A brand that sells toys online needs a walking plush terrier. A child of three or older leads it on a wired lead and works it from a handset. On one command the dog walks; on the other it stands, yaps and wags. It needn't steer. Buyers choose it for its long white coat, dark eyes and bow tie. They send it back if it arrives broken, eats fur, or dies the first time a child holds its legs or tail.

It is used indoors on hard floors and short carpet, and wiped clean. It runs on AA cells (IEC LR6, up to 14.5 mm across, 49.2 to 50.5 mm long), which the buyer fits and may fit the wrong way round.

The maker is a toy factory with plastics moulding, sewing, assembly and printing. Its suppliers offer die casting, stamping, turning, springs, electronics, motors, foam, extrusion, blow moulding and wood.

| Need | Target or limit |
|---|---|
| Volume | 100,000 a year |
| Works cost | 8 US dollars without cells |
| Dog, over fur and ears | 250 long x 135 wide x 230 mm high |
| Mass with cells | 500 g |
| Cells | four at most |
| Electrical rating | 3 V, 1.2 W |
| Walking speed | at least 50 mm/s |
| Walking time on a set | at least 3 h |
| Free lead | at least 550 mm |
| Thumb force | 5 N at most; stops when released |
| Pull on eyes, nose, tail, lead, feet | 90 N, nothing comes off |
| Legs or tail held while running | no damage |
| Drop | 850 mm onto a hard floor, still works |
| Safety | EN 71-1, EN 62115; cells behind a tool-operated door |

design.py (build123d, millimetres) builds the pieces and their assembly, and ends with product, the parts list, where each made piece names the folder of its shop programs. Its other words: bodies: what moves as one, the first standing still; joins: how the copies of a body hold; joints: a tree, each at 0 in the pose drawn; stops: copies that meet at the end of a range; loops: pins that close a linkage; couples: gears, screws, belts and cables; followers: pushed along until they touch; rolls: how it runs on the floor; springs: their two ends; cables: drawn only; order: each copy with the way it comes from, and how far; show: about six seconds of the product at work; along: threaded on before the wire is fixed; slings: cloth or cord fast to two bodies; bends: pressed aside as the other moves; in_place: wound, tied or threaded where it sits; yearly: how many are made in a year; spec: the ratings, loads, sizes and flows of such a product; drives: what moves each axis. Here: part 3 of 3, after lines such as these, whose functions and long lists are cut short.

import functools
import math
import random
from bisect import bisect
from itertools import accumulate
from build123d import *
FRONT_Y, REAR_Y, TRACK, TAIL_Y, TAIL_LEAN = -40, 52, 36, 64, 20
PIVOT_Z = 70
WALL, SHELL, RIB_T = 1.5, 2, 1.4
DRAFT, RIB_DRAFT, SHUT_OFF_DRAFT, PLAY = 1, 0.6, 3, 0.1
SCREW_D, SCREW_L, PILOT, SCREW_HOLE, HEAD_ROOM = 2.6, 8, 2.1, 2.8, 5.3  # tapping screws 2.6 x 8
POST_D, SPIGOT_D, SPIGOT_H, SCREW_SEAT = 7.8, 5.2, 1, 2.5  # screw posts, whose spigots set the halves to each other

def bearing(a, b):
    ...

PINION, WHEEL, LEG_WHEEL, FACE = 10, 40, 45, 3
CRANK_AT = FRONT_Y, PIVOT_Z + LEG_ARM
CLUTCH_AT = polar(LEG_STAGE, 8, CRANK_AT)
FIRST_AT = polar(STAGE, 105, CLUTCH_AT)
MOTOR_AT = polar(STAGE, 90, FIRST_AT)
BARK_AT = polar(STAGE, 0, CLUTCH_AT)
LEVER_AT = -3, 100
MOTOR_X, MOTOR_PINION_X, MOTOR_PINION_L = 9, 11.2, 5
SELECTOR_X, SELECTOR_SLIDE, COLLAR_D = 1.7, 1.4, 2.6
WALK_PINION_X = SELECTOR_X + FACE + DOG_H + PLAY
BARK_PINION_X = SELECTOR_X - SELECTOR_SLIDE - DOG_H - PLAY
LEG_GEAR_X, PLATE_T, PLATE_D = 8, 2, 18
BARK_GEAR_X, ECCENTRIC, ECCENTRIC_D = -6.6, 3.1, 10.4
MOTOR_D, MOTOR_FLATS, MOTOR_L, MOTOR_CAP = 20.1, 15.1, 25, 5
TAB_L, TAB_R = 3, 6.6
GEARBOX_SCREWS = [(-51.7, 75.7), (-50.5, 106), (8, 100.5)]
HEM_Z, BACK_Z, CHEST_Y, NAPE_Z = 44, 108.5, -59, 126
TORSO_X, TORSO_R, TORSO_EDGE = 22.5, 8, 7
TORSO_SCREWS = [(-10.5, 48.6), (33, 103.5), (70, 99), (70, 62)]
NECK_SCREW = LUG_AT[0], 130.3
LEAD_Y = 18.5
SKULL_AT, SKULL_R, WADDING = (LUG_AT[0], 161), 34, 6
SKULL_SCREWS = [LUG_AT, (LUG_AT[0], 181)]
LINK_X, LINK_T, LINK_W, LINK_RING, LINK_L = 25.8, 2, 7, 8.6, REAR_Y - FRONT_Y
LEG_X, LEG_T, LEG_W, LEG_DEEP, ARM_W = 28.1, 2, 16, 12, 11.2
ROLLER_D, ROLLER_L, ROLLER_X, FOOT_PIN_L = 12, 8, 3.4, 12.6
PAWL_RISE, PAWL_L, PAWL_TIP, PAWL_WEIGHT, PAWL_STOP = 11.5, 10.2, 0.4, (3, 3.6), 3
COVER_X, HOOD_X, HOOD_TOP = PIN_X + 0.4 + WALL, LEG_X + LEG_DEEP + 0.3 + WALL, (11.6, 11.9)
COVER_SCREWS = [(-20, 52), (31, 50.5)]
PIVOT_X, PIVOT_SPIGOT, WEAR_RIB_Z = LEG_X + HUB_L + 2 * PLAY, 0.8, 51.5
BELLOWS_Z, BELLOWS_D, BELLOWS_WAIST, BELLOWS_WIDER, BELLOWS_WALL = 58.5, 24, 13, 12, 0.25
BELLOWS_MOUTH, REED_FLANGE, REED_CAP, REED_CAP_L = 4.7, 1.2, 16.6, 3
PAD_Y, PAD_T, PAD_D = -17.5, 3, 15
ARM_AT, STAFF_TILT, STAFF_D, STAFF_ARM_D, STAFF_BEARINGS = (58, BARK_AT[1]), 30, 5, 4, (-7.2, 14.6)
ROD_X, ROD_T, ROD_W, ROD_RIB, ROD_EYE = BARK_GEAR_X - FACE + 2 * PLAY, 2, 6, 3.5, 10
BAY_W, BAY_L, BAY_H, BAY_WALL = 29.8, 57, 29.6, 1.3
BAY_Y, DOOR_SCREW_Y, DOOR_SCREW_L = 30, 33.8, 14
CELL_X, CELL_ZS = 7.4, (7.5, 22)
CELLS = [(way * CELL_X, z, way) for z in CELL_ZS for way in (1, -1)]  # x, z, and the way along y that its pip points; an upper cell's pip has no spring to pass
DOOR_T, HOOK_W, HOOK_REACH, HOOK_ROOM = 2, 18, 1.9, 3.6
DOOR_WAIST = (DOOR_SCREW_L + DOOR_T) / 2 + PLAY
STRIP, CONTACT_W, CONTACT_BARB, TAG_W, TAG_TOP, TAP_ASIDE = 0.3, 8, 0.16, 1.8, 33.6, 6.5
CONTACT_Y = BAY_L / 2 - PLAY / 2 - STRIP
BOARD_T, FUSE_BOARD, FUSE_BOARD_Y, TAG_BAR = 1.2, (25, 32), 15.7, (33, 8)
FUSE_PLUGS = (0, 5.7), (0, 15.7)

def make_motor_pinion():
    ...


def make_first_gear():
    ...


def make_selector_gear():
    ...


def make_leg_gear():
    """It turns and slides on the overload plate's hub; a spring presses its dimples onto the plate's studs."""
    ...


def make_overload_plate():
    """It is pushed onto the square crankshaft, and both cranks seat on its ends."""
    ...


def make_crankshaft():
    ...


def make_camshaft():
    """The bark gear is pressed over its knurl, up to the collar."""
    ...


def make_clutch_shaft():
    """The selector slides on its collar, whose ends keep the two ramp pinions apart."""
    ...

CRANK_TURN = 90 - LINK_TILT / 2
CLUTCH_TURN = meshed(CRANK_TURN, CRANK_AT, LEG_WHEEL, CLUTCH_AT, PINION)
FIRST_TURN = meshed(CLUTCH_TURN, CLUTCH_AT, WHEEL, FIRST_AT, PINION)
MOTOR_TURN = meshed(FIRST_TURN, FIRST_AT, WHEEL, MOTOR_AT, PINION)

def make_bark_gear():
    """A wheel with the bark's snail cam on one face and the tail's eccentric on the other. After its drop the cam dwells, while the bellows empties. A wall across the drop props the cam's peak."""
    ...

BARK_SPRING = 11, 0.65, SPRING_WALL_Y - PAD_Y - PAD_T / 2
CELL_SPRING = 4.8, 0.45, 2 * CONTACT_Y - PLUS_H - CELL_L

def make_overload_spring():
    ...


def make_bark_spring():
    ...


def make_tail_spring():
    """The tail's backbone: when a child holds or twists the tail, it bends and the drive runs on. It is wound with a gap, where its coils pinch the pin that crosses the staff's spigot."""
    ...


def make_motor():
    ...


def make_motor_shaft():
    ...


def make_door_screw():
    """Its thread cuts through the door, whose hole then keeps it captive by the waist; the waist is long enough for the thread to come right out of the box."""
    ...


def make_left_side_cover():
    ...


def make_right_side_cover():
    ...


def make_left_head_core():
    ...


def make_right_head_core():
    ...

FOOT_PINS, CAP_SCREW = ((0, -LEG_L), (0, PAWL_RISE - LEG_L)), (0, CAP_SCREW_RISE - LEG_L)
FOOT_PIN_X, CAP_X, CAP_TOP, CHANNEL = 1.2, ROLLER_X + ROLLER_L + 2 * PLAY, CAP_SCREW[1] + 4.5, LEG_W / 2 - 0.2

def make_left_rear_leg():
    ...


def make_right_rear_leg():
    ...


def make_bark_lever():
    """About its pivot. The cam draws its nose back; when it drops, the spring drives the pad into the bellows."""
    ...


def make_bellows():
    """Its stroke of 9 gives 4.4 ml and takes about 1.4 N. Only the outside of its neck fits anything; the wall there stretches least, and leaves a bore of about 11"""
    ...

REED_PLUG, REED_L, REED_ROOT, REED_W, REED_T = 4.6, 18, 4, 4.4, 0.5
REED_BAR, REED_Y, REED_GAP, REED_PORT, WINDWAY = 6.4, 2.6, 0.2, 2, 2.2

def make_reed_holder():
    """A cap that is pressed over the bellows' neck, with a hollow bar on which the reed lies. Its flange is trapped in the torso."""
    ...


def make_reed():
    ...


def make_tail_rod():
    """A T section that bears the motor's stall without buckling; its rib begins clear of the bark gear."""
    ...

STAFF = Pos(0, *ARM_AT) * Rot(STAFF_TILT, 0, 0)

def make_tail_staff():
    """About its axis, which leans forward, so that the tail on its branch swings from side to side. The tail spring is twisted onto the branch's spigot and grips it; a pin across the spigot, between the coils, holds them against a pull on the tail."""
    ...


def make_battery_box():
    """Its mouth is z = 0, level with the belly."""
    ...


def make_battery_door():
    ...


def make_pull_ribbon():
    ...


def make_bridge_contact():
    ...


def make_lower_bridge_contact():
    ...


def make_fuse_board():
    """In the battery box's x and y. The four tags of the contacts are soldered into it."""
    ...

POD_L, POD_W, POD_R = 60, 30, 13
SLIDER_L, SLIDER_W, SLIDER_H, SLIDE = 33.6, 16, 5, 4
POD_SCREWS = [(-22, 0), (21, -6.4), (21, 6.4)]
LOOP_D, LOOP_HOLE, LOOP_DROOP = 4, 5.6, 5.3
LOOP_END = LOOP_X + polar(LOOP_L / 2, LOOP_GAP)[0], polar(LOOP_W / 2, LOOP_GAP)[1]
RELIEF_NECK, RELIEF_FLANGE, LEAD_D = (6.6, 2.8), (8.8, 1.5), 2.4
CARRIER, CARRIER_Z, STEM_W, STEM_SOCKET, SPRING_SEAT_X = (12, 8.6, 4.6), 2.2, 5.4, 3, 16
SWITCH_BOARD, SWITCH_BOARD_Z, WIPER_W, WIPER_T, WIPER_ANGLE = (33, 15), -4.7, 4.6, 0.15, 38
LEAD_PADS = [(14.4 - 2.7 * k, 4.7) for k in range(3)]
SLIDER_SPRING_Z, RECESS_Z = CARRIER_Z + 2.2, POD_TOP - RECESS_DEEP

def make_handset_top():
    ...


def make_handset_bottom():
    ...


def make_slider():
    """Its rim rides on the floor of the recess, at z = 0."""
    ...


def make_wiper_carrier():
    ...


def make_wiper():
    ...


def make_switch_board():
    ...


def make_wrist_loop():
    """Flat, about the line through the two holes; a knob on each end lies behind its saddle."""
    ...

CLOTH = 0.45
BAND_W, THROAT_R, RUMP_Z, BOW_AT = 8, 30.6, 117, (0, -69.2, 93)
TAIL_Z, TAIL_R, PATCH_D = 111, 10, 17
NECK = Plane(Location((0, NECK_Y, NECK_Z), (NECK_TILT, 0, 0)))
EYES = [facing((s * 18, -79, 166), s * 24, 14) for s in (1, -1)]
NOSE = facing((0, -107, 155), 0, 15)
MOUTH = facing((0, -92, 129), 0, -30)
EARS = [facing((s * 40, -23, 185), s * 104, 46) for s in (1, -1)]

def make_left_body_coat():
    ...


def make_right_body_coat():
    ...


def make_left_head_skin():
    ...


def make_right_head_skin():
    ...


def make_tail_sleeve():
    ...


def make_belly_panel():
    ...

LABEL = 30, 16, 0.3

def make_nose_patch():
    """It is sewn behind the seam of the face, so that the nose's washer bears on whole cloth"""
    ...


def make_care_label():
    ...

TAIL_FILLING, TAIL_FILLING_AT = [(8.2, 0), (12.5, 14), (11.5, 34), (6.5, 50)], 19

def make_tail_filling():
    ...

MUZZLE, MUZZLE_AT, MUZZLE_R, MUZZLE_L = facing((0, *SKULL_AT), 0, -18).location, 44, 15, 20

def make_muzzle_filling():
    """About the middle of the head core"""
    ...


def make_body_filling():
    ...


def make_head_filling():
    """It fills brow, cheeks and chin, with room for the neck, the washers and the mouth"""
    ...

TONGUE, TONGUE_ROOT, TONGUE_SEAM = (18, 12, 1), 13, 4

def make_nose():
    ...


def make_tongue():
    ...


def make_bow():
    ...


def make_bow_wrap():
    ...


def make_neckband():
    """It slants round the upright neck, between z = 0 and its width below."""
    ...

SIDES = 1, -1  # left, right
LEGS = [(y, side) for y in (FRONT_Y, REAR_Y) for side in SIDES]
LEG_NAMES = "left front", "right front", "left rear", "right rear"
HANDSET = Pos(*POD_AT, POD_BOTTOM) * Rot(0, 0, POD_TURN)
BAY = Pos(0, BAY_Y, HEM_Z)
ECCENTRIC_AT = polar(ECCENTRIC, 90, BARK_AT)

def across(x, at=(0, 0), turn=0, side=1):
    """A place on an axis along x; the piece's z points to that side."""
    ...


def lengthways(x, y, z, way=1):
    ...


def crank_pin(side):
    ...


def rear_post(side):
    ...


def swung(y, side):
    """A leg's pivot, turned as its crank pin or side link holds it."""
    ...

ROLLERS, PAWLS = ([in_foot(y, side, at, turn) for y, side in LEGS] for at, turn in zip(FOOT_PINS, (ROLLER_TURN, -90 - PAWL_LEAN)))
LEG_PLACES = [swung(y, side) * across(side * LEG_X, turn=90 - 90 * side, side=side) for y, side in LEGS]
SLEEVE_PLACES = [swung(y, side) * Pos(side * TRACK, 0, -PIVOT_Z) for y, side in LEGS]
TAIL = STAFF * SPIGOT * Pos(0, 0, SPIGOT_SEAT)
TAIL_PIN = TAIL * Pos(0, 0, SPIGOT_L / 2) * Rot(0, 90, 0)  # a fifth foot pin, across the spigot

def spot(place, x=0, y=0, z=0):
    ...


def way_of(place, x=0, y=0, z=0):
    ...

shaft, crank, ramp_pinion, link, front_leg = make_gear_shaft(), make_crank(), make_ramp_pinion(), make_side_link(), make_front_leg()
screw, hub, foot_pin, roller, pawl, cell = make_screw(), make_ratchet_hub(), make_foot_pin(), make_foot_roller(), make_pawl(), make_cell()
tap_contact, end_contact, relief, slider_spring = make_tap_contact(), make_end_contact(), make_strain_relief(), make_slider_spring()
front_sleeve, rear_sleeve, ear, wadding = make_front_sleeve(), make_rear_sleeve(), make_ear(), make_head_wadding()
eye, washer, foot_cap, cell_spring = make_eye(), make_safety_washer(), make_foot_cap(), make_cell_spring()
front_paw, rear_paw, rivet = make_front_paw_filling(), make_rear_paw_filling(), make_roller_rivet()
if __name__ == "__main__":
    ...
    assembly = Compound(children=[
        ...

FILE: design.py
        across(0) * make_right_head_core(),  # Right head core-1
        across(0) * make_left_head_core(),  # Left head core-1
        *[across(SCREW_SEAT, at) * screw for at in GEARBOX_SCREWS],  # Gearbox screw
        *[across(SCREW_SEAT, at) * screw for at in (*TORSO_SCREWS, NECK_SCREW)],  # Torso screw
        *[across(SCREW_SEAT, at) * screw for at in SKULL_SCREWS],  # Head screw
        across(MOTOR_X, MOTOR_AT) * make_motor(),  # Motor-1
        across(MOTOR_X, MOTOR_AT) * make_motor_shaft(),  # Motor shaft-1
        across(MOTOR_PINION_X, MOTOR_AT, MOTOR_TURN) * make_motor_pinion(),  # Motor pinion-1
        *[across(0, at) * shaft for at in (FIRST_AT, LEVER_AT)],  # Gear shaft
        across(0, BARK_AT) * make_camshaft(),  # Camshaft-1
        across(0, CLUTCH_AT) * make_clutch_shaft(),  # Clutch shaft-1
        across(0, FIRST_AT, FIRST_TURN) * make_first_gear(),  # First gear-1
        across(SELECTOR_X, CLUTCH_AT, CLUTCH_TURN) * make_selector_gear(),  # Selector gear-1
        across(WALK_PINION_X, CLUTCH_AT, CLUTCH_TURN, -1) * ramp_pinion,  # Ramp pinion-1
        across(BARK_PINION_X, CLUTCH_AT, CLUTCH_TURN) * ramp_pinion,  # Ramp pinion-2
        across(LEG_GEAR_X, CRANK_AT, CRANK_TURN) * make_leg_gear(),  # Leg gear-1
        across(LEG_GEAR_X, CRANK_AT, CRANK_TURN) * make_overload_plate(),  # Overload plate-1
        across(LEG_GEAR_X + FACE, CRANK_AT) * make_overload_spring(),  # Overload spring-1
        across(0, CRANK_AT, CRANK_TURN) * make_crankshaft(),  # Crankshaft-1
        *[across(0, CRANK_AT, CRANK_TURN + 90 - 90 * side, side) * crank for side in SIDES],  # Crank
        across(BARK_GEAR_X, BARK_AT) * make_bark_gear(),  # Bark gear-1
        across(0, LEVER_AT) * make_bark_lever(),  # Bark lever-1
        lengthways(0, PAD_Y + PAD_T / 2, BELLOWS_Z) * make_bark_spring(),  # Bark spring-1
        lengthways(0, CHEST_Y, BELLOWS_Z) * make_bellows(),  # Bellows-1
        lengthways(0, CHEST_Y + BELLOWS_MOUTH, BELLOWS_Z) * make_reed_holder(),  # Reed holder-1
        Pos(0, CHEST_Y + BELLOWS_MOUTH + REED_PLUG + REED_L / 2, BELLOWS_Z - REED_Y - REED_T) * make_reed(),  # Reed-1
        across(ROD_X + ROD_T / 2, ECCENTRIC_AT, bearing(ECCENTRIC_AT, ARM_AT)) * make_tail_rod(),  # Tail rod-1
        STAFF * make_tail_staff(),  # Tail staff-1
        TAIL * make_tail_spring(),  # Tail spring-1
        *[across(side * LINK_X, crank_pin(side), bearing(crank_pin(side), rear_post(side)), side) * link for side in SIDES],  # Side link
        *[place * front_leg for place in LEG_PLACES[:2]],  # Front leg
        swung(REAR_Y, 1) * across(LEG_X) * make_left_rear_leg(),  # Left rear leg-1
        swung(REAR_Y, -1) * across(-LEG_X) * make_right_rear_leg(),  # Right rear leg-1
        across(TORSO_X) * make_left_side_cover(),  # Left side cover-1
        across(-TORSO_X) * make_right_side_cover(),  # Right side cover-1
        *[across(side * (PIVOT_X + PIVOT_SPIGOT + WALL), (y, PIVOT_Z), side=side) * screw for y, side in LEGS],  # Leg screw
        *[across(side * COVER_X, at, side=side) * screw for at in COVER_SCREWS for side in SIDES],  # Cover screw
        *[place * hub for place in ROLLERS],  # Ratchet hub
        *[place * roller for place in ROLLERS],  # Foot roller
        *[place * pawl for place in PAWLS],  # Pawl
        *[place * Pos(*FOOT_PINS[0]) * rivet for place in LEG_PLACES],  # Roller rivet
        *[place * foot_pin for place in (*(foot * Pos(*FOOT_PINS[1], FOOT_PIN_X + FOOT_PIN_L / 2) for foot in LEG_PLACES), TAIL_PIN)],  # Foot pin
        *[place * foot_cap for place in LEG_PLACES],  # Foot cap
        *[place * Pos(*CAP_SCREW, LEG_DEEP + WALL) * screw for place in LEG_PLACES],  # Foot screw

        BAY * make_battery_box(),  # Battery box-1
        BAY * make_battery_door(),  # Battery door-1
        BAY * Pos(0, DOOR_SCREW_Y, -DOOR_T) * Rot(180, 0, 0) * make_door_screw(),  # Door screw-1
        BAY * Pos(0, 0, BAY_H) * Rot(180, 0, 90) * make_pull_ribbon(),  # Pull ribbon-1
        BAY * Pos(0, -CONTACT_Y - STRIP, 0) * Rot(90, 180, 0) * make_bridge_contact(),  # Bridge contact-1
        BAY * Pos(0, -CONTACT_Y - STRIP, 0) * Rot(90, 180, 0) * make_lower_bridge_contact(),  # Lower bridge contact-1
        *[BAY * lengthways(side * CELL_X, CONTACT_Y + STRIP, 0, -1) * end_contact for side in SIDES],  # End contact
        *[BAY * lengthways(side * CELL_X, CONTACT_Y + STRIP, 0, -1) * tap_contact for side in SIDES],  # Tap contact
        *[BAY * lengthways(x, -way * CONTACT_Y, z, way) * cell_spring for x, z, way in CELLS],  # Cell spring
        *[BAY * lengthways(x, way * (CELL_SPRING[2] - CONTACT_Y), z, way) * cell for x, z, way in CELLS],  # Cell
        BAY * Pos(0, 0, BAY_H + BAY_WALL) * make_fuse_board(),  # Fuse board-1
        Pos(0, LEAD_Y, BACK_Z + PLAY) * relief,  # Strain relief-1
        HANDSET * Pos(POD_L / 2, 0, 0) * Rot(0, 90, 0) * relief,  # Strain relief-2
        HANDSET * make_handset_top(),  # Handset top-1
        HANDSET * make_handset_bottom(),  # Handset bottom-1
        *[HANDSET * Pos(*at, -SCREW_SEAT) * Rot(180, 0, 0) * screw for at in POD_SCREWS],  # Handset screw
        HANDSET * Pos(LOOP_END[0], 0, 0) * Rot(0, -LOOP_DROOP, 0) * make_wrist_loop(),  # Wrist loop-1
        HANDSET * Pos(0, 0, RECESS_Z) * make_slider(),  # Slider-1
        HANDSET * Pos(0, 0, CARRIER_Z) * make_wiper_carrier(),  # Wiper carrier-1
        HANDSET * Pos(0, 0, CARRIER_Z) * Rot(180, 0, 90) * make_wiper(),  # Wiper-1
        HANDSET * Pos(0, 0, CARRIER_Z - WIPER_T) * Rot(180, 0, 0) * screw,  # Slider screw-1
        *[HANDSET * Pos(side * CARRIER[0] / 2, 0, SLIDER_SPRING_Z) * Rot(0, side * 90, 0) * slider_spring for side in SIDES],  # Slider spring
        HANDSET * Pos(0, 0, SWITCH_BOARD_Z) * make_switch_board(),  # Switch board-1
        *[across(0, SKULL_AT, 90 - 90 * side, side) * wadding for side in SIDES],  # Head wadding
        MUZZLE * make_muzzle_filling(),  # Muzzle filling-1
        Location() * make_head_filling(),  # Head filling-1
        Location() * make_body_filling(),  # Body filling-1
        *[place * front_paw for place in SLEEVE_PLACES[:2]],  # Front paw filling
        *[place * rear_paw for place in SLEEVE_PLACES[2:]],  # Rear paw filling
        Pos(0, 0, HEM_Z - CLOTH) * make_belly_panel(),  # Belly panel-1
        Pos(0, FRONT_Y / 2, HEM_Z - CLOTH - LABEL[2]) * make_care_label(),  # Care label-1
        Location() * make_left_body_coat(),  # Left body coat-1
        Location() * make_right_body_coat(),  # Right body coat-1
        NECK.location * make_left_head_skin(),  # Left head skin-1
        NECK.location * make_right_head_skin(),  # Right head skin-1
        *[place * front_sleeve for place in SLEEVE_PLACES[:2]],  # Front sleeve
        *[place * rear_sleeve for place in SLEEVE_PLACES[2:]],  # Rear sleeve
        TAIL * Pos(0, 0, TAIL_FILLING_AT) * make_tail_filling(),  # Tail filling-1
        Pos(0, TAIL_Y, TAIL_Z) * make_tail_sleeve(),  # Tail sleeve-1
        *[plane.offset(CLOTH - PLAY / 2).location * Rot(0, 0, 90) * ear for plane in EARS],  # Ear
        *[plane.offset(CLOTH).location * eye for plane in EYES],  # Eye
        NOSE.offset(CLOTH).location * make_nose(),  # Nose-1
        NOSE.offset(-CLOTH).location * make_nose_patch(),  # Nose patch-1
        *[plane.location * washer for plane in (*EYES, NOSE.offset(-CLOTH))],  # Safety washer
        MOUTH.offset(CLOTH + 2 * TONGUE[2]).location * Rot(90, 0, 0) * Pos(0, 0, -2 * TONGUE[2]) * make_tongue(),  # Tongue-1
        NECK.location * make_neckband(),  # Neckband-1
        lengthways(*BOW_AT, -1) * make_bow(),  # Bow-1
        lengthways(*BOW_AT, -1) * make_bow_wrap(),  # Bow wrap-1
    ])


# ---------------------------------------------------------------- the product
def copies(name, *numbers):
    return [f"{name}-{n}" for n in numbers or (1,)]


def made(material, finish, *names, **more):
    return {name: {"folder": name.lower().replace(" ", "_"), "material": material, "finish": finish, **more} for name in names}


def hinge(name, on, at, **more):
    """A body that turns about x; at is a point, or a shaft's y and z."""
    return {"name": name, "type": "hinge", "on": on, "moves": name, "at": [0, *at][-3:], "axis": [1, 0, 0], **more}


def put(way, *names, travel=60):
    return {"put": [name if name[0] == "@" or name[-1].isdigit() else name + "-1" for name in names], "from": list(way), "travel": travel}


def wire(d, finish, *points, cores=1):
    return {"d": d, "cores": cores, "finish": finish, "through": [["frame", list(p)] for p in points]}


LEFT, RIGHT, ABOVE, BELOW, AHEAD, BEHIND = (1, 0, 0), (-1, 0, 0), (0, 0, 1), (0, 0, -1), (0, -1, 0), (0, 1, 0)
LEG_CORES = [*copies("Front leg", 1, 2), "Left rear leg-1", "Right rear leg-1"]
SLEEVES = copies("Front sleeve", 1, 2) + copies("Rear sleeve", 1, 2)
PAWS = copies("Front paw filling", 1, 2) + copies("Rear paw filling", 1, 2)
SPRUNG = "Lower bridge contact-1", "Tap contact-2", "Bridge contact-1", "End contact-2"  # at each cell's minus end
WHITE, CREAM, BLUE, BLACK, SATIN, PILE = "#f2f2ee plastic", "#e6e0cc plastic", "#2fb4dc plastic", "#0c0c0e plastic", "#161618 fabric", "#f6f6f4 fabric"
PLUG_Z = HEM_Z + BAY_H + BAY_WALL + BOARD_T
MOTOR = "small brushed DC motor 130, 3 V, 10000 rpm, knurled shaft"
TAB_X = MOTOR_X - MOTOR_L - TAB_L

product = {
    "name": "Walking plush terrier toy on a wired lead",
    "yearly": 100000,
    "pieces": {
        **made("ABS", CREAM, "Left torso half", "Right torso half", "Left gearbox half", "Right gearbox half", "Left head core", "Right head core", "Reed holder", "Tail staff", "Side link"),
        **made("ABS", WHITE, "Left side cover", "Right side cover"),
        **made("ABS", WHITE, "Front leg", "Left rear leg", "Right rear leg", "Battery box", "Foot cap", "Battery door", "Wiper carrier"),
        **made("ABS", BLUE, "Handset top", "Handset bottom", "Slider"),
        **made("ABS", BLACK, "Nose"),
        **made("acrylic", "#170b06 plastic", "Eye"),
        **made("acetal (POM)", WHITE, "Motor pinion", "Selector gear", "Leg gear", "Bark gear", "Crank", "Pawl"),
        **made("PA6", CREAM, "First gear", "Ramp pinion", "Overload plate", "Bark lever", "Tail rod", "Ratchet hub", "Safety washer"),
        **made("TPU", "#d8d8d4 plastic", "Foot roller"),
        **made("TPU", BLUE, "Strain relief", "Wrist loop"),
        **made("LDPE", WHITE, "Bellows", flexible=True),
        **made("PET", "clear", "Reed", flexible=True),
        **made("cold-heading steel C10C", "steel", "Gear shaft", "Camshaft", "Clutch shaft", "Foot pin"),
        **made("cold-heading steel C10C", "steel", "Roller rivet", set=True),
        **made("mild steel S235", "steel", "Crankshaft"),
        **made("spring steel", "steel", "Overload spring", "Bark spring", "Slider spring", "Tail spring"),
        **made("spring steel", "nickel", "Cell spring"),
        **made("steel DC01", "nickel", "Bridge contact", "Lower bridge contact", "End contact", "Tap contact"),
        **made("phosphor bronze", "phosphor bronze", "Wiper", flexible=True),
        **made("FR4", "green", "Fuse board", "Switch board"),
        **made("fabric", PILE, "Left body coat", "Right body coat", "Left head skin", "Right head skin", "Front sleeve", "Rear sleeve", "Tail sleeve", "Ear", "Belly panel", "Nose patch", "Care label"),
        **made("fabric", SATIN, "Bow", "Bow wrap", "Neckband"),
        **made("felt", "#f5307e felt", "Tongue"),
        **made("foam", "white foam", "Head wadding", "Muzzle filling", "Tail filling"),
        **{name + " filling": {"bought": "hollow polyester fibre, from the bale", "finish": "white foam", "material": "foam", "grams": grams}
           for name, grams in (("Head", 4), ("Body", 2.6), ("Front paw", 0.35), ("Rear paw", 0.25))},
        "Motor": {"bought": MOTOR, "finish": "zinc steel", "material": "steel", "grams": 16.6},
        "Motor shaft": {"bought": MOTOR, "finish": "steel", "material": "steel", "grams": 0.27},
        "Cell": {"bought": "CELL AA", "grams": 23},
        "Pull ribbon": {"bought": "satin ribbon 10 wide, cut from the roll", "finish": SATIN, "material": "fabric", "grams": 0.1},
        **{name + " screw": {"bought": "TAPPING 2.6x8"} for name in ("Gearbox", "Torso", "Head", "Leg", "Cover", "Foot", "Handset", "Slider")},
        "Door screw": {"bought": "captive tapping screw 2.6 x 14", "finish": "zinc steel", "material": "steel", "grams": 0.65,
                       "threads": [{"male": True, "d": SCREW_D, "pitch": -1.17, "from": [0, 0, -DOOR_WAIST], "to": [0, 0, -DOOR_SCREW_L]}]},
    },
    "bodies": {
        "frame": ["Right torso half-1"],
        "rotor": ["Motor shaft-1", "Motor pinion-1"],
        "first gear": ["First gear-1"],
        "selector": ["Selector gear-1"],
        "walk pinion": ["Ramp pinion-1"],
        "bark pinion": ["Ramp pinion-2"],
        "walk": ["Crankshaft-1", *copies("Crank", 1, 2), "Leg gear-1", "Overload plate-1", "Overload spring-1"],
        "bark": ["Bark gear-1", "Camshaft-1"],
        "bark lever": ["Bark lever-1"],
        "tail rod": ["Tail rod-1"],
        "tail": ["Tail staff-1", "Tail spring-1", "Foot pin-5", "Tail filling-1", "Tail sleeve-1"],
        "left link": ["Side link-1"],
        "right link": ["Side link-2"],
        **{f"{name} leg": [LEG_CORES[k], SLEEVES[k], PAWS[k], f"Roller rivet-{k + 1}", f"Foot pin-{k + 1}", f"Foot cap-{k + 1}", f"Foot screw-{k + 1}"] for k, name in enumerate(LEG_NAMES)},
        **{f"{name} roller": [f"Ratchet hub-{k + 1}", f"Foot roller-{k + 1}"] for k, name in enumerate(LEG_NAMES)},
        **{f"{name} pawl": copies("Pawl", k + 1) for k, name in enumerate(LEG_NAMES)},
        "slider": ["Slider-1", "Wiper carrier-1", "Wiper-1", "Slider screw-1"],
    },
    "joins": [
        ["Motor pinion-1", "Motor shaft-1", "press"], ["Bark gear-1", "Camshaft-1", "press"], ["Reed holder-1", "Bellows-1", "press"], ["Tail spring-1", "Tail staff-1", "press"], ["Foot pin-5", "Tail spring-1", "press"],
        *[[f"Foot roller-{k}", f"Ratchet hub-{k}", "press"] for k in range(1, 5)],
        *[[f"Roller rivet-{k}", f"Foot cap-{k}", "stake"] for k in range(1, 5)],
        *[[f"Cell spring-{k + 1}", contact, "solder"] for k, contact in enumerate(SPRUNG)],
        *[[hub, "Crankshaft-1", "press"] for hub in (*copies("Crank", 1, 2), "Overload plate-1")],
        *[[contact, "Fuse board-1", "solder"] for contact in (*copies("End contact", 1, 2), *copies("Tap contact", 1, 2))],
        ["Bridge contact-1", "Battery box-1", "press"],
        *[[f"Safety washer-{k + 1}", stem, "snap"] for k, stem in enumerate((*copies("Eye", 1, 2), "Nose-1"))],
        *[[*pair, "glue"] for pair in (*zip(SLEEVES, LEG_CORES), ("Tail filling-1", "Tail spring-1"), ("Reed-1", "Reed holder-1"),
                                       ("Pull ribbon-1", "Battery box-1"), ("Belly panel-1", "Left torso half-1"), ("Belly panel-1", "Right torso half-1"),
                                       ("Head wadding-1", "Left head core-1"), ("Head wadding-2", "Right head core-1"), ("Muzzle filling-1", "Head wadding-1"), ("Muzzle filling-1", "Head wadding-2"))],
        *[[a + "-1", b if b[-1].isdigit() else b + "-1", "sew"] for a, b in (
            ("Left body coat", "Right body coat"), ("Left body coat", "Belly panel"), ("Right body coat", "Belly panel"), ("Care label", "Belly panel"),
            *(("Belly panel", sleeve) for sleeve in SLEEVES), ("Tail sleeve", "Left body coat"), ("Tail sleeve", "Right body coat"), ("Nose patch", "Left head skin"), ("Nose patch", "Right head skin"),
            ("Left head skin", "Right head skin"), ("Left head skin", "Left body coat"), ("Right head skin", "Right body coat"), ("Left head skin", "Ear-1"), ("Right head skin", "Ear-2"),
            ("Tongue", "Left head skin"), ("Tongue", "Right head skin"), ("Neckband", "Left body coat"), ("Neckband", "Right body coat"), ("Bow wrap", "Neckband"), ("Bow wrap", "Bow"))],
    ],
    # The selector's ramp teeth drive the walk pinion when it turns one way; the other way they push it over, and it drives the bark pinion.
    "joints": [
        hinge("walk", "frame", CRANK_AT, axis=[-1, 0, 0], after={"selector.slide": -SELECTOR_SLIDE}),
        hinge("bark", "frame", BARK_AT),
        hinge("walk pinion", "frame", CLUTCH_AT),
        hinge("bark pinion", "frame", CLUTCH_AT),
        hinge("selector", "frame", CLUTCH_AT, type="turn-slide", range={"slide": [-SELECTOR_SLIDE, 0]}),
        hinge("first gear", "frame", FIRST_AT),
        hinge("rotor", "frame", MOTOR_AT),
        *[hinge(f"{name} leg", "frame", (y, PIVOT_Z)) for name, (y, side) in zip(LEG_NAMES, LEGS)],
        *[hinge(f"{name} link", "walk", (side * LINK_X, *crank_pin(side))) for name, side in zip(("left", "right"), SIDES)],
        *[hinge(f"{name} roller", f"{name} leg", spot(place)) for name, place in zip(LEG_NAMES, ROLLERS)],
        *[hinge(f"{name} pawl", f"{name} leg", spot(place), range=[-12, PAWL_STOP]) for name, place in zip(LEG_NAMES, PAWLS)],
        hinge("bark lever", "frame", LEVER_AT, range=[-14, 2]),
        hinge("tail rod", "bark", (ROD_X + ROD_T / 2, *ECCENTRIC_AT)),
        hinge("tail", "frame", ARM_AT, axis=way_of(STAFF, z=1)),
        {"name": "slider", "type": "slide", "on": "frame", "moves": "slider", "at": spot(HANDSET, z=RECESS_Z), "axis": way_of(HANDSET, x=1), "range": [-SLIDE, SLIDE]},
    ],
    "stops": [{"joint": "slider", "at": way * SLIDE, "between": ["Slider-1", "Handset top-1"]} for way in SIDES],
    "loops": [
        *[{"between": [f"{name} front leg", "walk"], "type": "slot", "at": [side * (LEG_X + LEG_T / 2), *crank_pin(side)], "axis": [1, 0, 0], "along": way_of(swung(FRONT_Y, side), z=1)} for name, side in zip(("left", "right"), SIDES)],
        *[{"between": [f"{name} link", f"{name} rear leg"], "at": [side * LINK_X, *rear_post(side)], "axis": [1, 0, 0]} for name, side in zip(("left", "right"), SIDES)],
        {"between": ["tail", "tail rod"], "type": "slot", "at": [ROD_X + ROD_T / 2, *ARM_AT], "axis": way_of(STAFF, z=1), "along": [1, 0, 0]},
    ],
    "couples": [
        {"follows": "walk pinion", "drive": "walk", "ratio": LEG_WHEEL / PINION, "between": ["Ramp pinion-1", "Leg gear-1"]},
        {"follows": "bark pinion", "drive": "bark", "ratio": -WHEEL / PINION, "between": ["Ramp pinion-2", "Bark gear-1"]},
        {"follows": "first gear", "drive": "selector.turn", "ratio": -WHEEL / PINION, "between": ["First gear-1", "Selector gear-1"]},
        {"follows": "rotor", "drive": "first gear", "ratio": -WHEEL / PINION, "between": ["Motor pinion-1", "First gear-1"]},
    ],
    "followers": [
        {"joint": "bark lever", "between": ["Bark lever-1", "Bark gear-1"], "toward": -1},
        *[{"joint": f"{name} pawl", "between": [f"Pawl-{k + 1}", f"Ratchet hub-{k + 1}"], "toward": 1} for k, name in enumerate(LEG_NAMES)],
    ],
    "rolls": {"along": [0, -1, 0], "wheels": [[f"{name} roller", f"Foot roller-{k + 1}"] for k, name in enumerate(LEG_NAMES)]},
    "slings": [*([sleeve, "frame", f"{name} leg"] for sleeve, name in zip(SLEEVES, LEG_NAMES)), ["Tail sleeve-1", "frame", "tail"]],
    "bends": [["Bellows-1", "Bark lever-1"]],
    "springs": [
        {"copy": "Bark spring-1", "from": ["bark lever", [0, PAD_Y + PAD_T / 2, BELLOWS_Z]], "to": ["frame", [0, PAD_Y + PAD_T / 2 + BARK_SPRING[2], BELLOWS_Z]]},
        *[{"copy": f"Slider spring-{k + 1}", "from": ["slider", spot(HANDSET, side * CARRIER[0] / 2, 0, SLIDER_SPRING_Z)], "to": ["frame", spot(HANDSET, side * SPRING_SEAT_X, 0, SLIDER_SPRING_Z)]} for k, side in enumerate(SIDES)],
    ],
    # At 7,200 rpm the motor gives 0.9 mN m, and 3.5 at stall on a full 3 V; two spur stages pass 0.8 of it on to the selector. That is 45 mN m at the selector.
    # Cells, fuse, lead and contacts add 1 ohm, so the cranks stall at 94 mN m on new cells and at 78 on part-used ones; the overload clutch slips before that, at 52 to 68.
    # The bark cam asks about 30 mN m of its 40. A tail that is held bends its spring, and does not stall the motor.
    "drives": [
        {"joint": "selector.turn", "by": ["Motor-1", "Motor shaft-1"], "rated": 0.011, "peak": 0.045, "speed": 2700},
    ],
    # Rails: four AA cells in series give +3 V and -3 V about their centre tap; 0.4 A in use and 1.1 A at stall, each through a resettable fuse that holds 0.5 A and trips at 1 A.
    # The lead's three cores take +3 V and -3 V to the handset, and bring back the one that the wiper picks: forward walks, back barks and wags, the middle stops.
    # The motor lies between that core and the centre tap, on the red and the black wire, with 100 nF across its plug. There is no sensor, encoder or brake.
    "cables": [
        wire(LEAD_D, "#f78bb4 plastic", spot(HANDSET, *LEAD_PADS[1], SWITCH_BOARD_Z + BOARD_T + 1.2), spot(HANDSET, 16, 1.8, -1.6), spot(HANDSET, 21, 0, -0.6), spot(HANDSET, 27), spot(HANDSET, 31), spot(HANDSET, 36),
             (99, -42, 6), (101, -23, 3.5), (107, -5, 1.5), (117, 9, 1.5), (120, 21, 3), (116, 30, 6), (107, 33, 10), (98, 30, 11), (91, 27, 7), (87, 29, 2.5), (81, 37, 5), (68, 51, 5), (56, 62, 2.5), (41, 73, 1.5),
             (20, 92, 1.5), (-5, 130, 1.5), (-40, 158, 1.5), (-75, 148, 1.5), (-88, 105, 1.5), (-74, 55, 8), (-60, 22, 38), (-52, 14, 82), (-36, 17, 117),
             (-16, LEAD_Y + 2, 128), (-4, LEAD_Y + 0.5, 125), (0, LEAD_Y, 117), (0, LEAD_Y, 112), (0, LEAD_Y, 105), (0, 22, 96), (0, 31, 91),
             (FUSE_PLUGS[0][0], BAY_Y + FUSE_PLUGS[0][1], 83), (FUSE_PLUGS[0][0], BAY_Y + FUSE_PLUGS[0][1], PLUG_Z), cores=3),
        *[wire(1.1, colour, (TAB_X, MOTOR_AT[0] + way * TAB_R, MOTOR_AT[1]), (-19.7, MOTOR_AT[0] + way * 5, 107), (-19.7, -22 + way, 98 + way), (-19.7, -6, 82 + way), (-19, 14, 81 + way), (-15, 30, 81 + way), (-8, 42 + way, 81),
               (FUSE_PLUGS[1][0] + way, BAY_Y + FUSE_PLUGS[1][1], 82), (FUSE_PLUGS[1][0] + way, BAY_Y + FUSE_PLUGS[1][1], PLUG_Z)) for way, colour in ((1, "red plastic"), (-1, "black plastic"))],
    ],
    # Skin and face are sewn by machine, inside out, then turned and drawn over the chassis; only the back and the neck are closed by hand.
    "order": [
        {"group": "motor", "steps": [{"put": ["Motor-1", "Motor shaft-1"]}, put(LEFT, "Motor pinion")]},
        {"group": "bark gear", "steps": [{"put": ["Bark gear-1"]}, put(LEFT, "Camshaft")]},
        {"group": "crankshaft", "steps": [{"put": ["Crank-2"]}, put(LEFT, "Crankshaft")]},
        {"group": "gearbox", "steps": [
            {"put": ["Right gearbox half-1"]}, put(LEFT, "@motor"), put(LEFT, *copies("Gear shaft", 1, 2)), put(RIGHT, "@crankshaft"),
            *[put(LEFT, name) for name in ("Tail rod", "@bark gear", "Bark lever", "Ramp pinion-2", "Clutch shaft", "Selector gear", "Ramp pinion-1", "Overload plate", "Leg gear", "Overload spring", "First gear", "Left gearbox half")],
            put(LEFT, *copies("Gearbox screw", 1, 2, 3)), put(LEFT, "Crank-1")]},
        *[{"group": f"contact {k + 1}", "steps": [{"put": [contact]}, put((0, CELLS[k][2], 0), f"Cell spring-{k + 1}")]} for k, contact in enumerate(SPRUNG)],
        {"group": "battery box", "steps": [{"put": ["Battery box-1"]}, *[put(BELOW, name) for name in ("End contact", "@contact 4", "@contact 3", "Tap contact", "@contact 2", "@contact 1")], put(ABOVE, "Fuse board"), put(BELOW, "Pull ribbon")]},
        {"group": "tail", "steps": [{"put": ["Tail staff-1"]}, put(way_of(TAIL, z=1), "Tail spring"), put(LEFT, "Foot pin-5")]},
        {"group": "sounder", "steps": [{"put": ["Reed holder-1"]}, put(BELOW, "Reed"), put(BEHIND, "Bellows")]},
        *[{"group": f"{name} roller", "steps": [{"put": [f"Ratchet hub-{k + 1}"]}, put(LEFT, f"Foot roller-{k + 1}")]} for k, name in enumerate(LEG_NAMES)],
        *[{"group": f"{name} leg", "steps": [{"put": [LEG_CORES[k]]}, put((side, 0, 0), f"Foot pin-{k + 1}"),
                                             *[put((side, 0, 0), piece) for piece in (*(f"Pawl-{k + 1}", f"@{name} roller")[::side], f"Foot cap-{k + 1}", f"Foot screw-{k + 1}")], put((-side, 0, 0), f"Roller rivet-{k + 1}")]}
          for k, (name, (y, side)) in enumerate(zip(LEG_NAMES, LEGS))],
        {"group": "skin", "steps": [{"put": ["Belly panel-1"]}, put(BELOW, "Care label"), put(BELOW, *SLEEVES), put(LEFT, "Left body coat"), put(RIGHT, "Right body coat"), put(ABOVE, "Tail sleeve")]},
        {"group": "face", "steps": [
            {"put": ["Left head skin-1"]}, put(RIGHT, "Right head skin"), put(-NOSE.z_dir, "Nose patch", travel=12), put(MOUTH.z_dir, "Tongue"), *[put(plane.z_dir, f"Ear-{k + 1}") for k, plane in enumerate(EARS)],
            *[step for k, (plane, stem) in enumerate(zip((*EYES, NOSE), ("Eye-1", "Eye-2", "Nose-1"))) for step in (put(plane.z_dir, stem), put(-plane.z_dir, f"Safety washer-{k + 1}", travel=12))]]},
        {"group": "bow", "steps": [{"put": ["Bow-1"]}, {"put": ["Bow wrap-1"], "in_place": "wound"}]},
        {"group": "handset", "steps": [
            {"put": ["Handset top-1"]}, put(ABOVE, "Slider"), *[put(BELOW, *names) for names in (["Wiper carrier"], ["Wiper"], ["Slider screw"], copies("Slider spring", 1, 2), ["Switch board"], ["Wrist loop", "Strain relief-2"], ["Handset bottom"], copies("Handset screw", 1, 2, 3))]]},
        {"put": ["Right torso half-1"]},
        *[put(LEFT, name) for name in ("@gearbox", "@battery box", "@tail", "@sounder", "Bark spring", "Strain relief-1", "Left torso half")],
        put(LEFT, *copies("Torso screw", 1, 2, 3, 4, 5)), put(LEFT, "Side link-1"), put(RIGHT, "Side link-2"), *[put((side, 0, 0), f"@{name} leg") for name, (y, side) in zip(LEG_NAMES, LEGS)],
        *[put((side, 0, 0), *names) for k, (side, hand) in enumerate(zip(SIDES, ("Left", "Right"))) for names in ([f"{hand} side cover"], [*copies("Leg screw", k + 1, k + 3), *copies("Cover screw", k + 1, k + 3)])],
        put(way_of(TAIL, z=1), "Tail filling"), *[{"put": [paw], "along": core} for paw, core in zip(PAWS, LEG_CORES)], {"put": ["Body filling-1"], "along": "Left torso half-1"},
        {"put": ["@skin"], "along": "Body filling-1"}, put(ABOVE, "Neckband"),
        put(RIGHT, "Right head core"), put(LEFT, "Left head core"), put(LEFT, *copies("Head screw", 1, 2)), put(LEFT, "Head wadding-1"), put(RIGHT, "Head wadding-2"), put(AHEAD, "Muzzle filling"),
        {"put": ["Head filling-1"], "along": "Head wadding-1"}, {"put": ["@face"], "along": "Head filling-1"}, put(AHEAD, "@bow"),
        *[put(BELOW, cell) for cell in copies("Cell", 4, 3, 2, 1)], {"put": ["Battery door-1"], "path": [[0, 2, 0], [0, 0, -30]]}, put(BELOW, "Door screw", travel=20), put(ABOVE, "@handset"),
    ],
    "show": [
        {"move": {"slider": SLIDE}, "seconds": 0.3},
        {"move": {"selector.turn": 6480, "walk": 1440, "roll": 200}, "seconds": 2.6, "steady": True},
        {"move": {"slider": -SLIDE}, "seconds": 0.4},
        {"move": {"selector.slide": -SELECTOR_SLIDE}, "seconds": 0.2},
        {"move": {"selector.turn": 720, "bark": 1440}, "seconds": 2.2, "steady": True},
        {"move": {"slider": 0}, "seconds": 0.3},
    ],
    # The battery has 6 V in all, of which the motor sees one half at a time
    "spec": {"grams": 440, "volts": 3, "watts": 1.2},
}
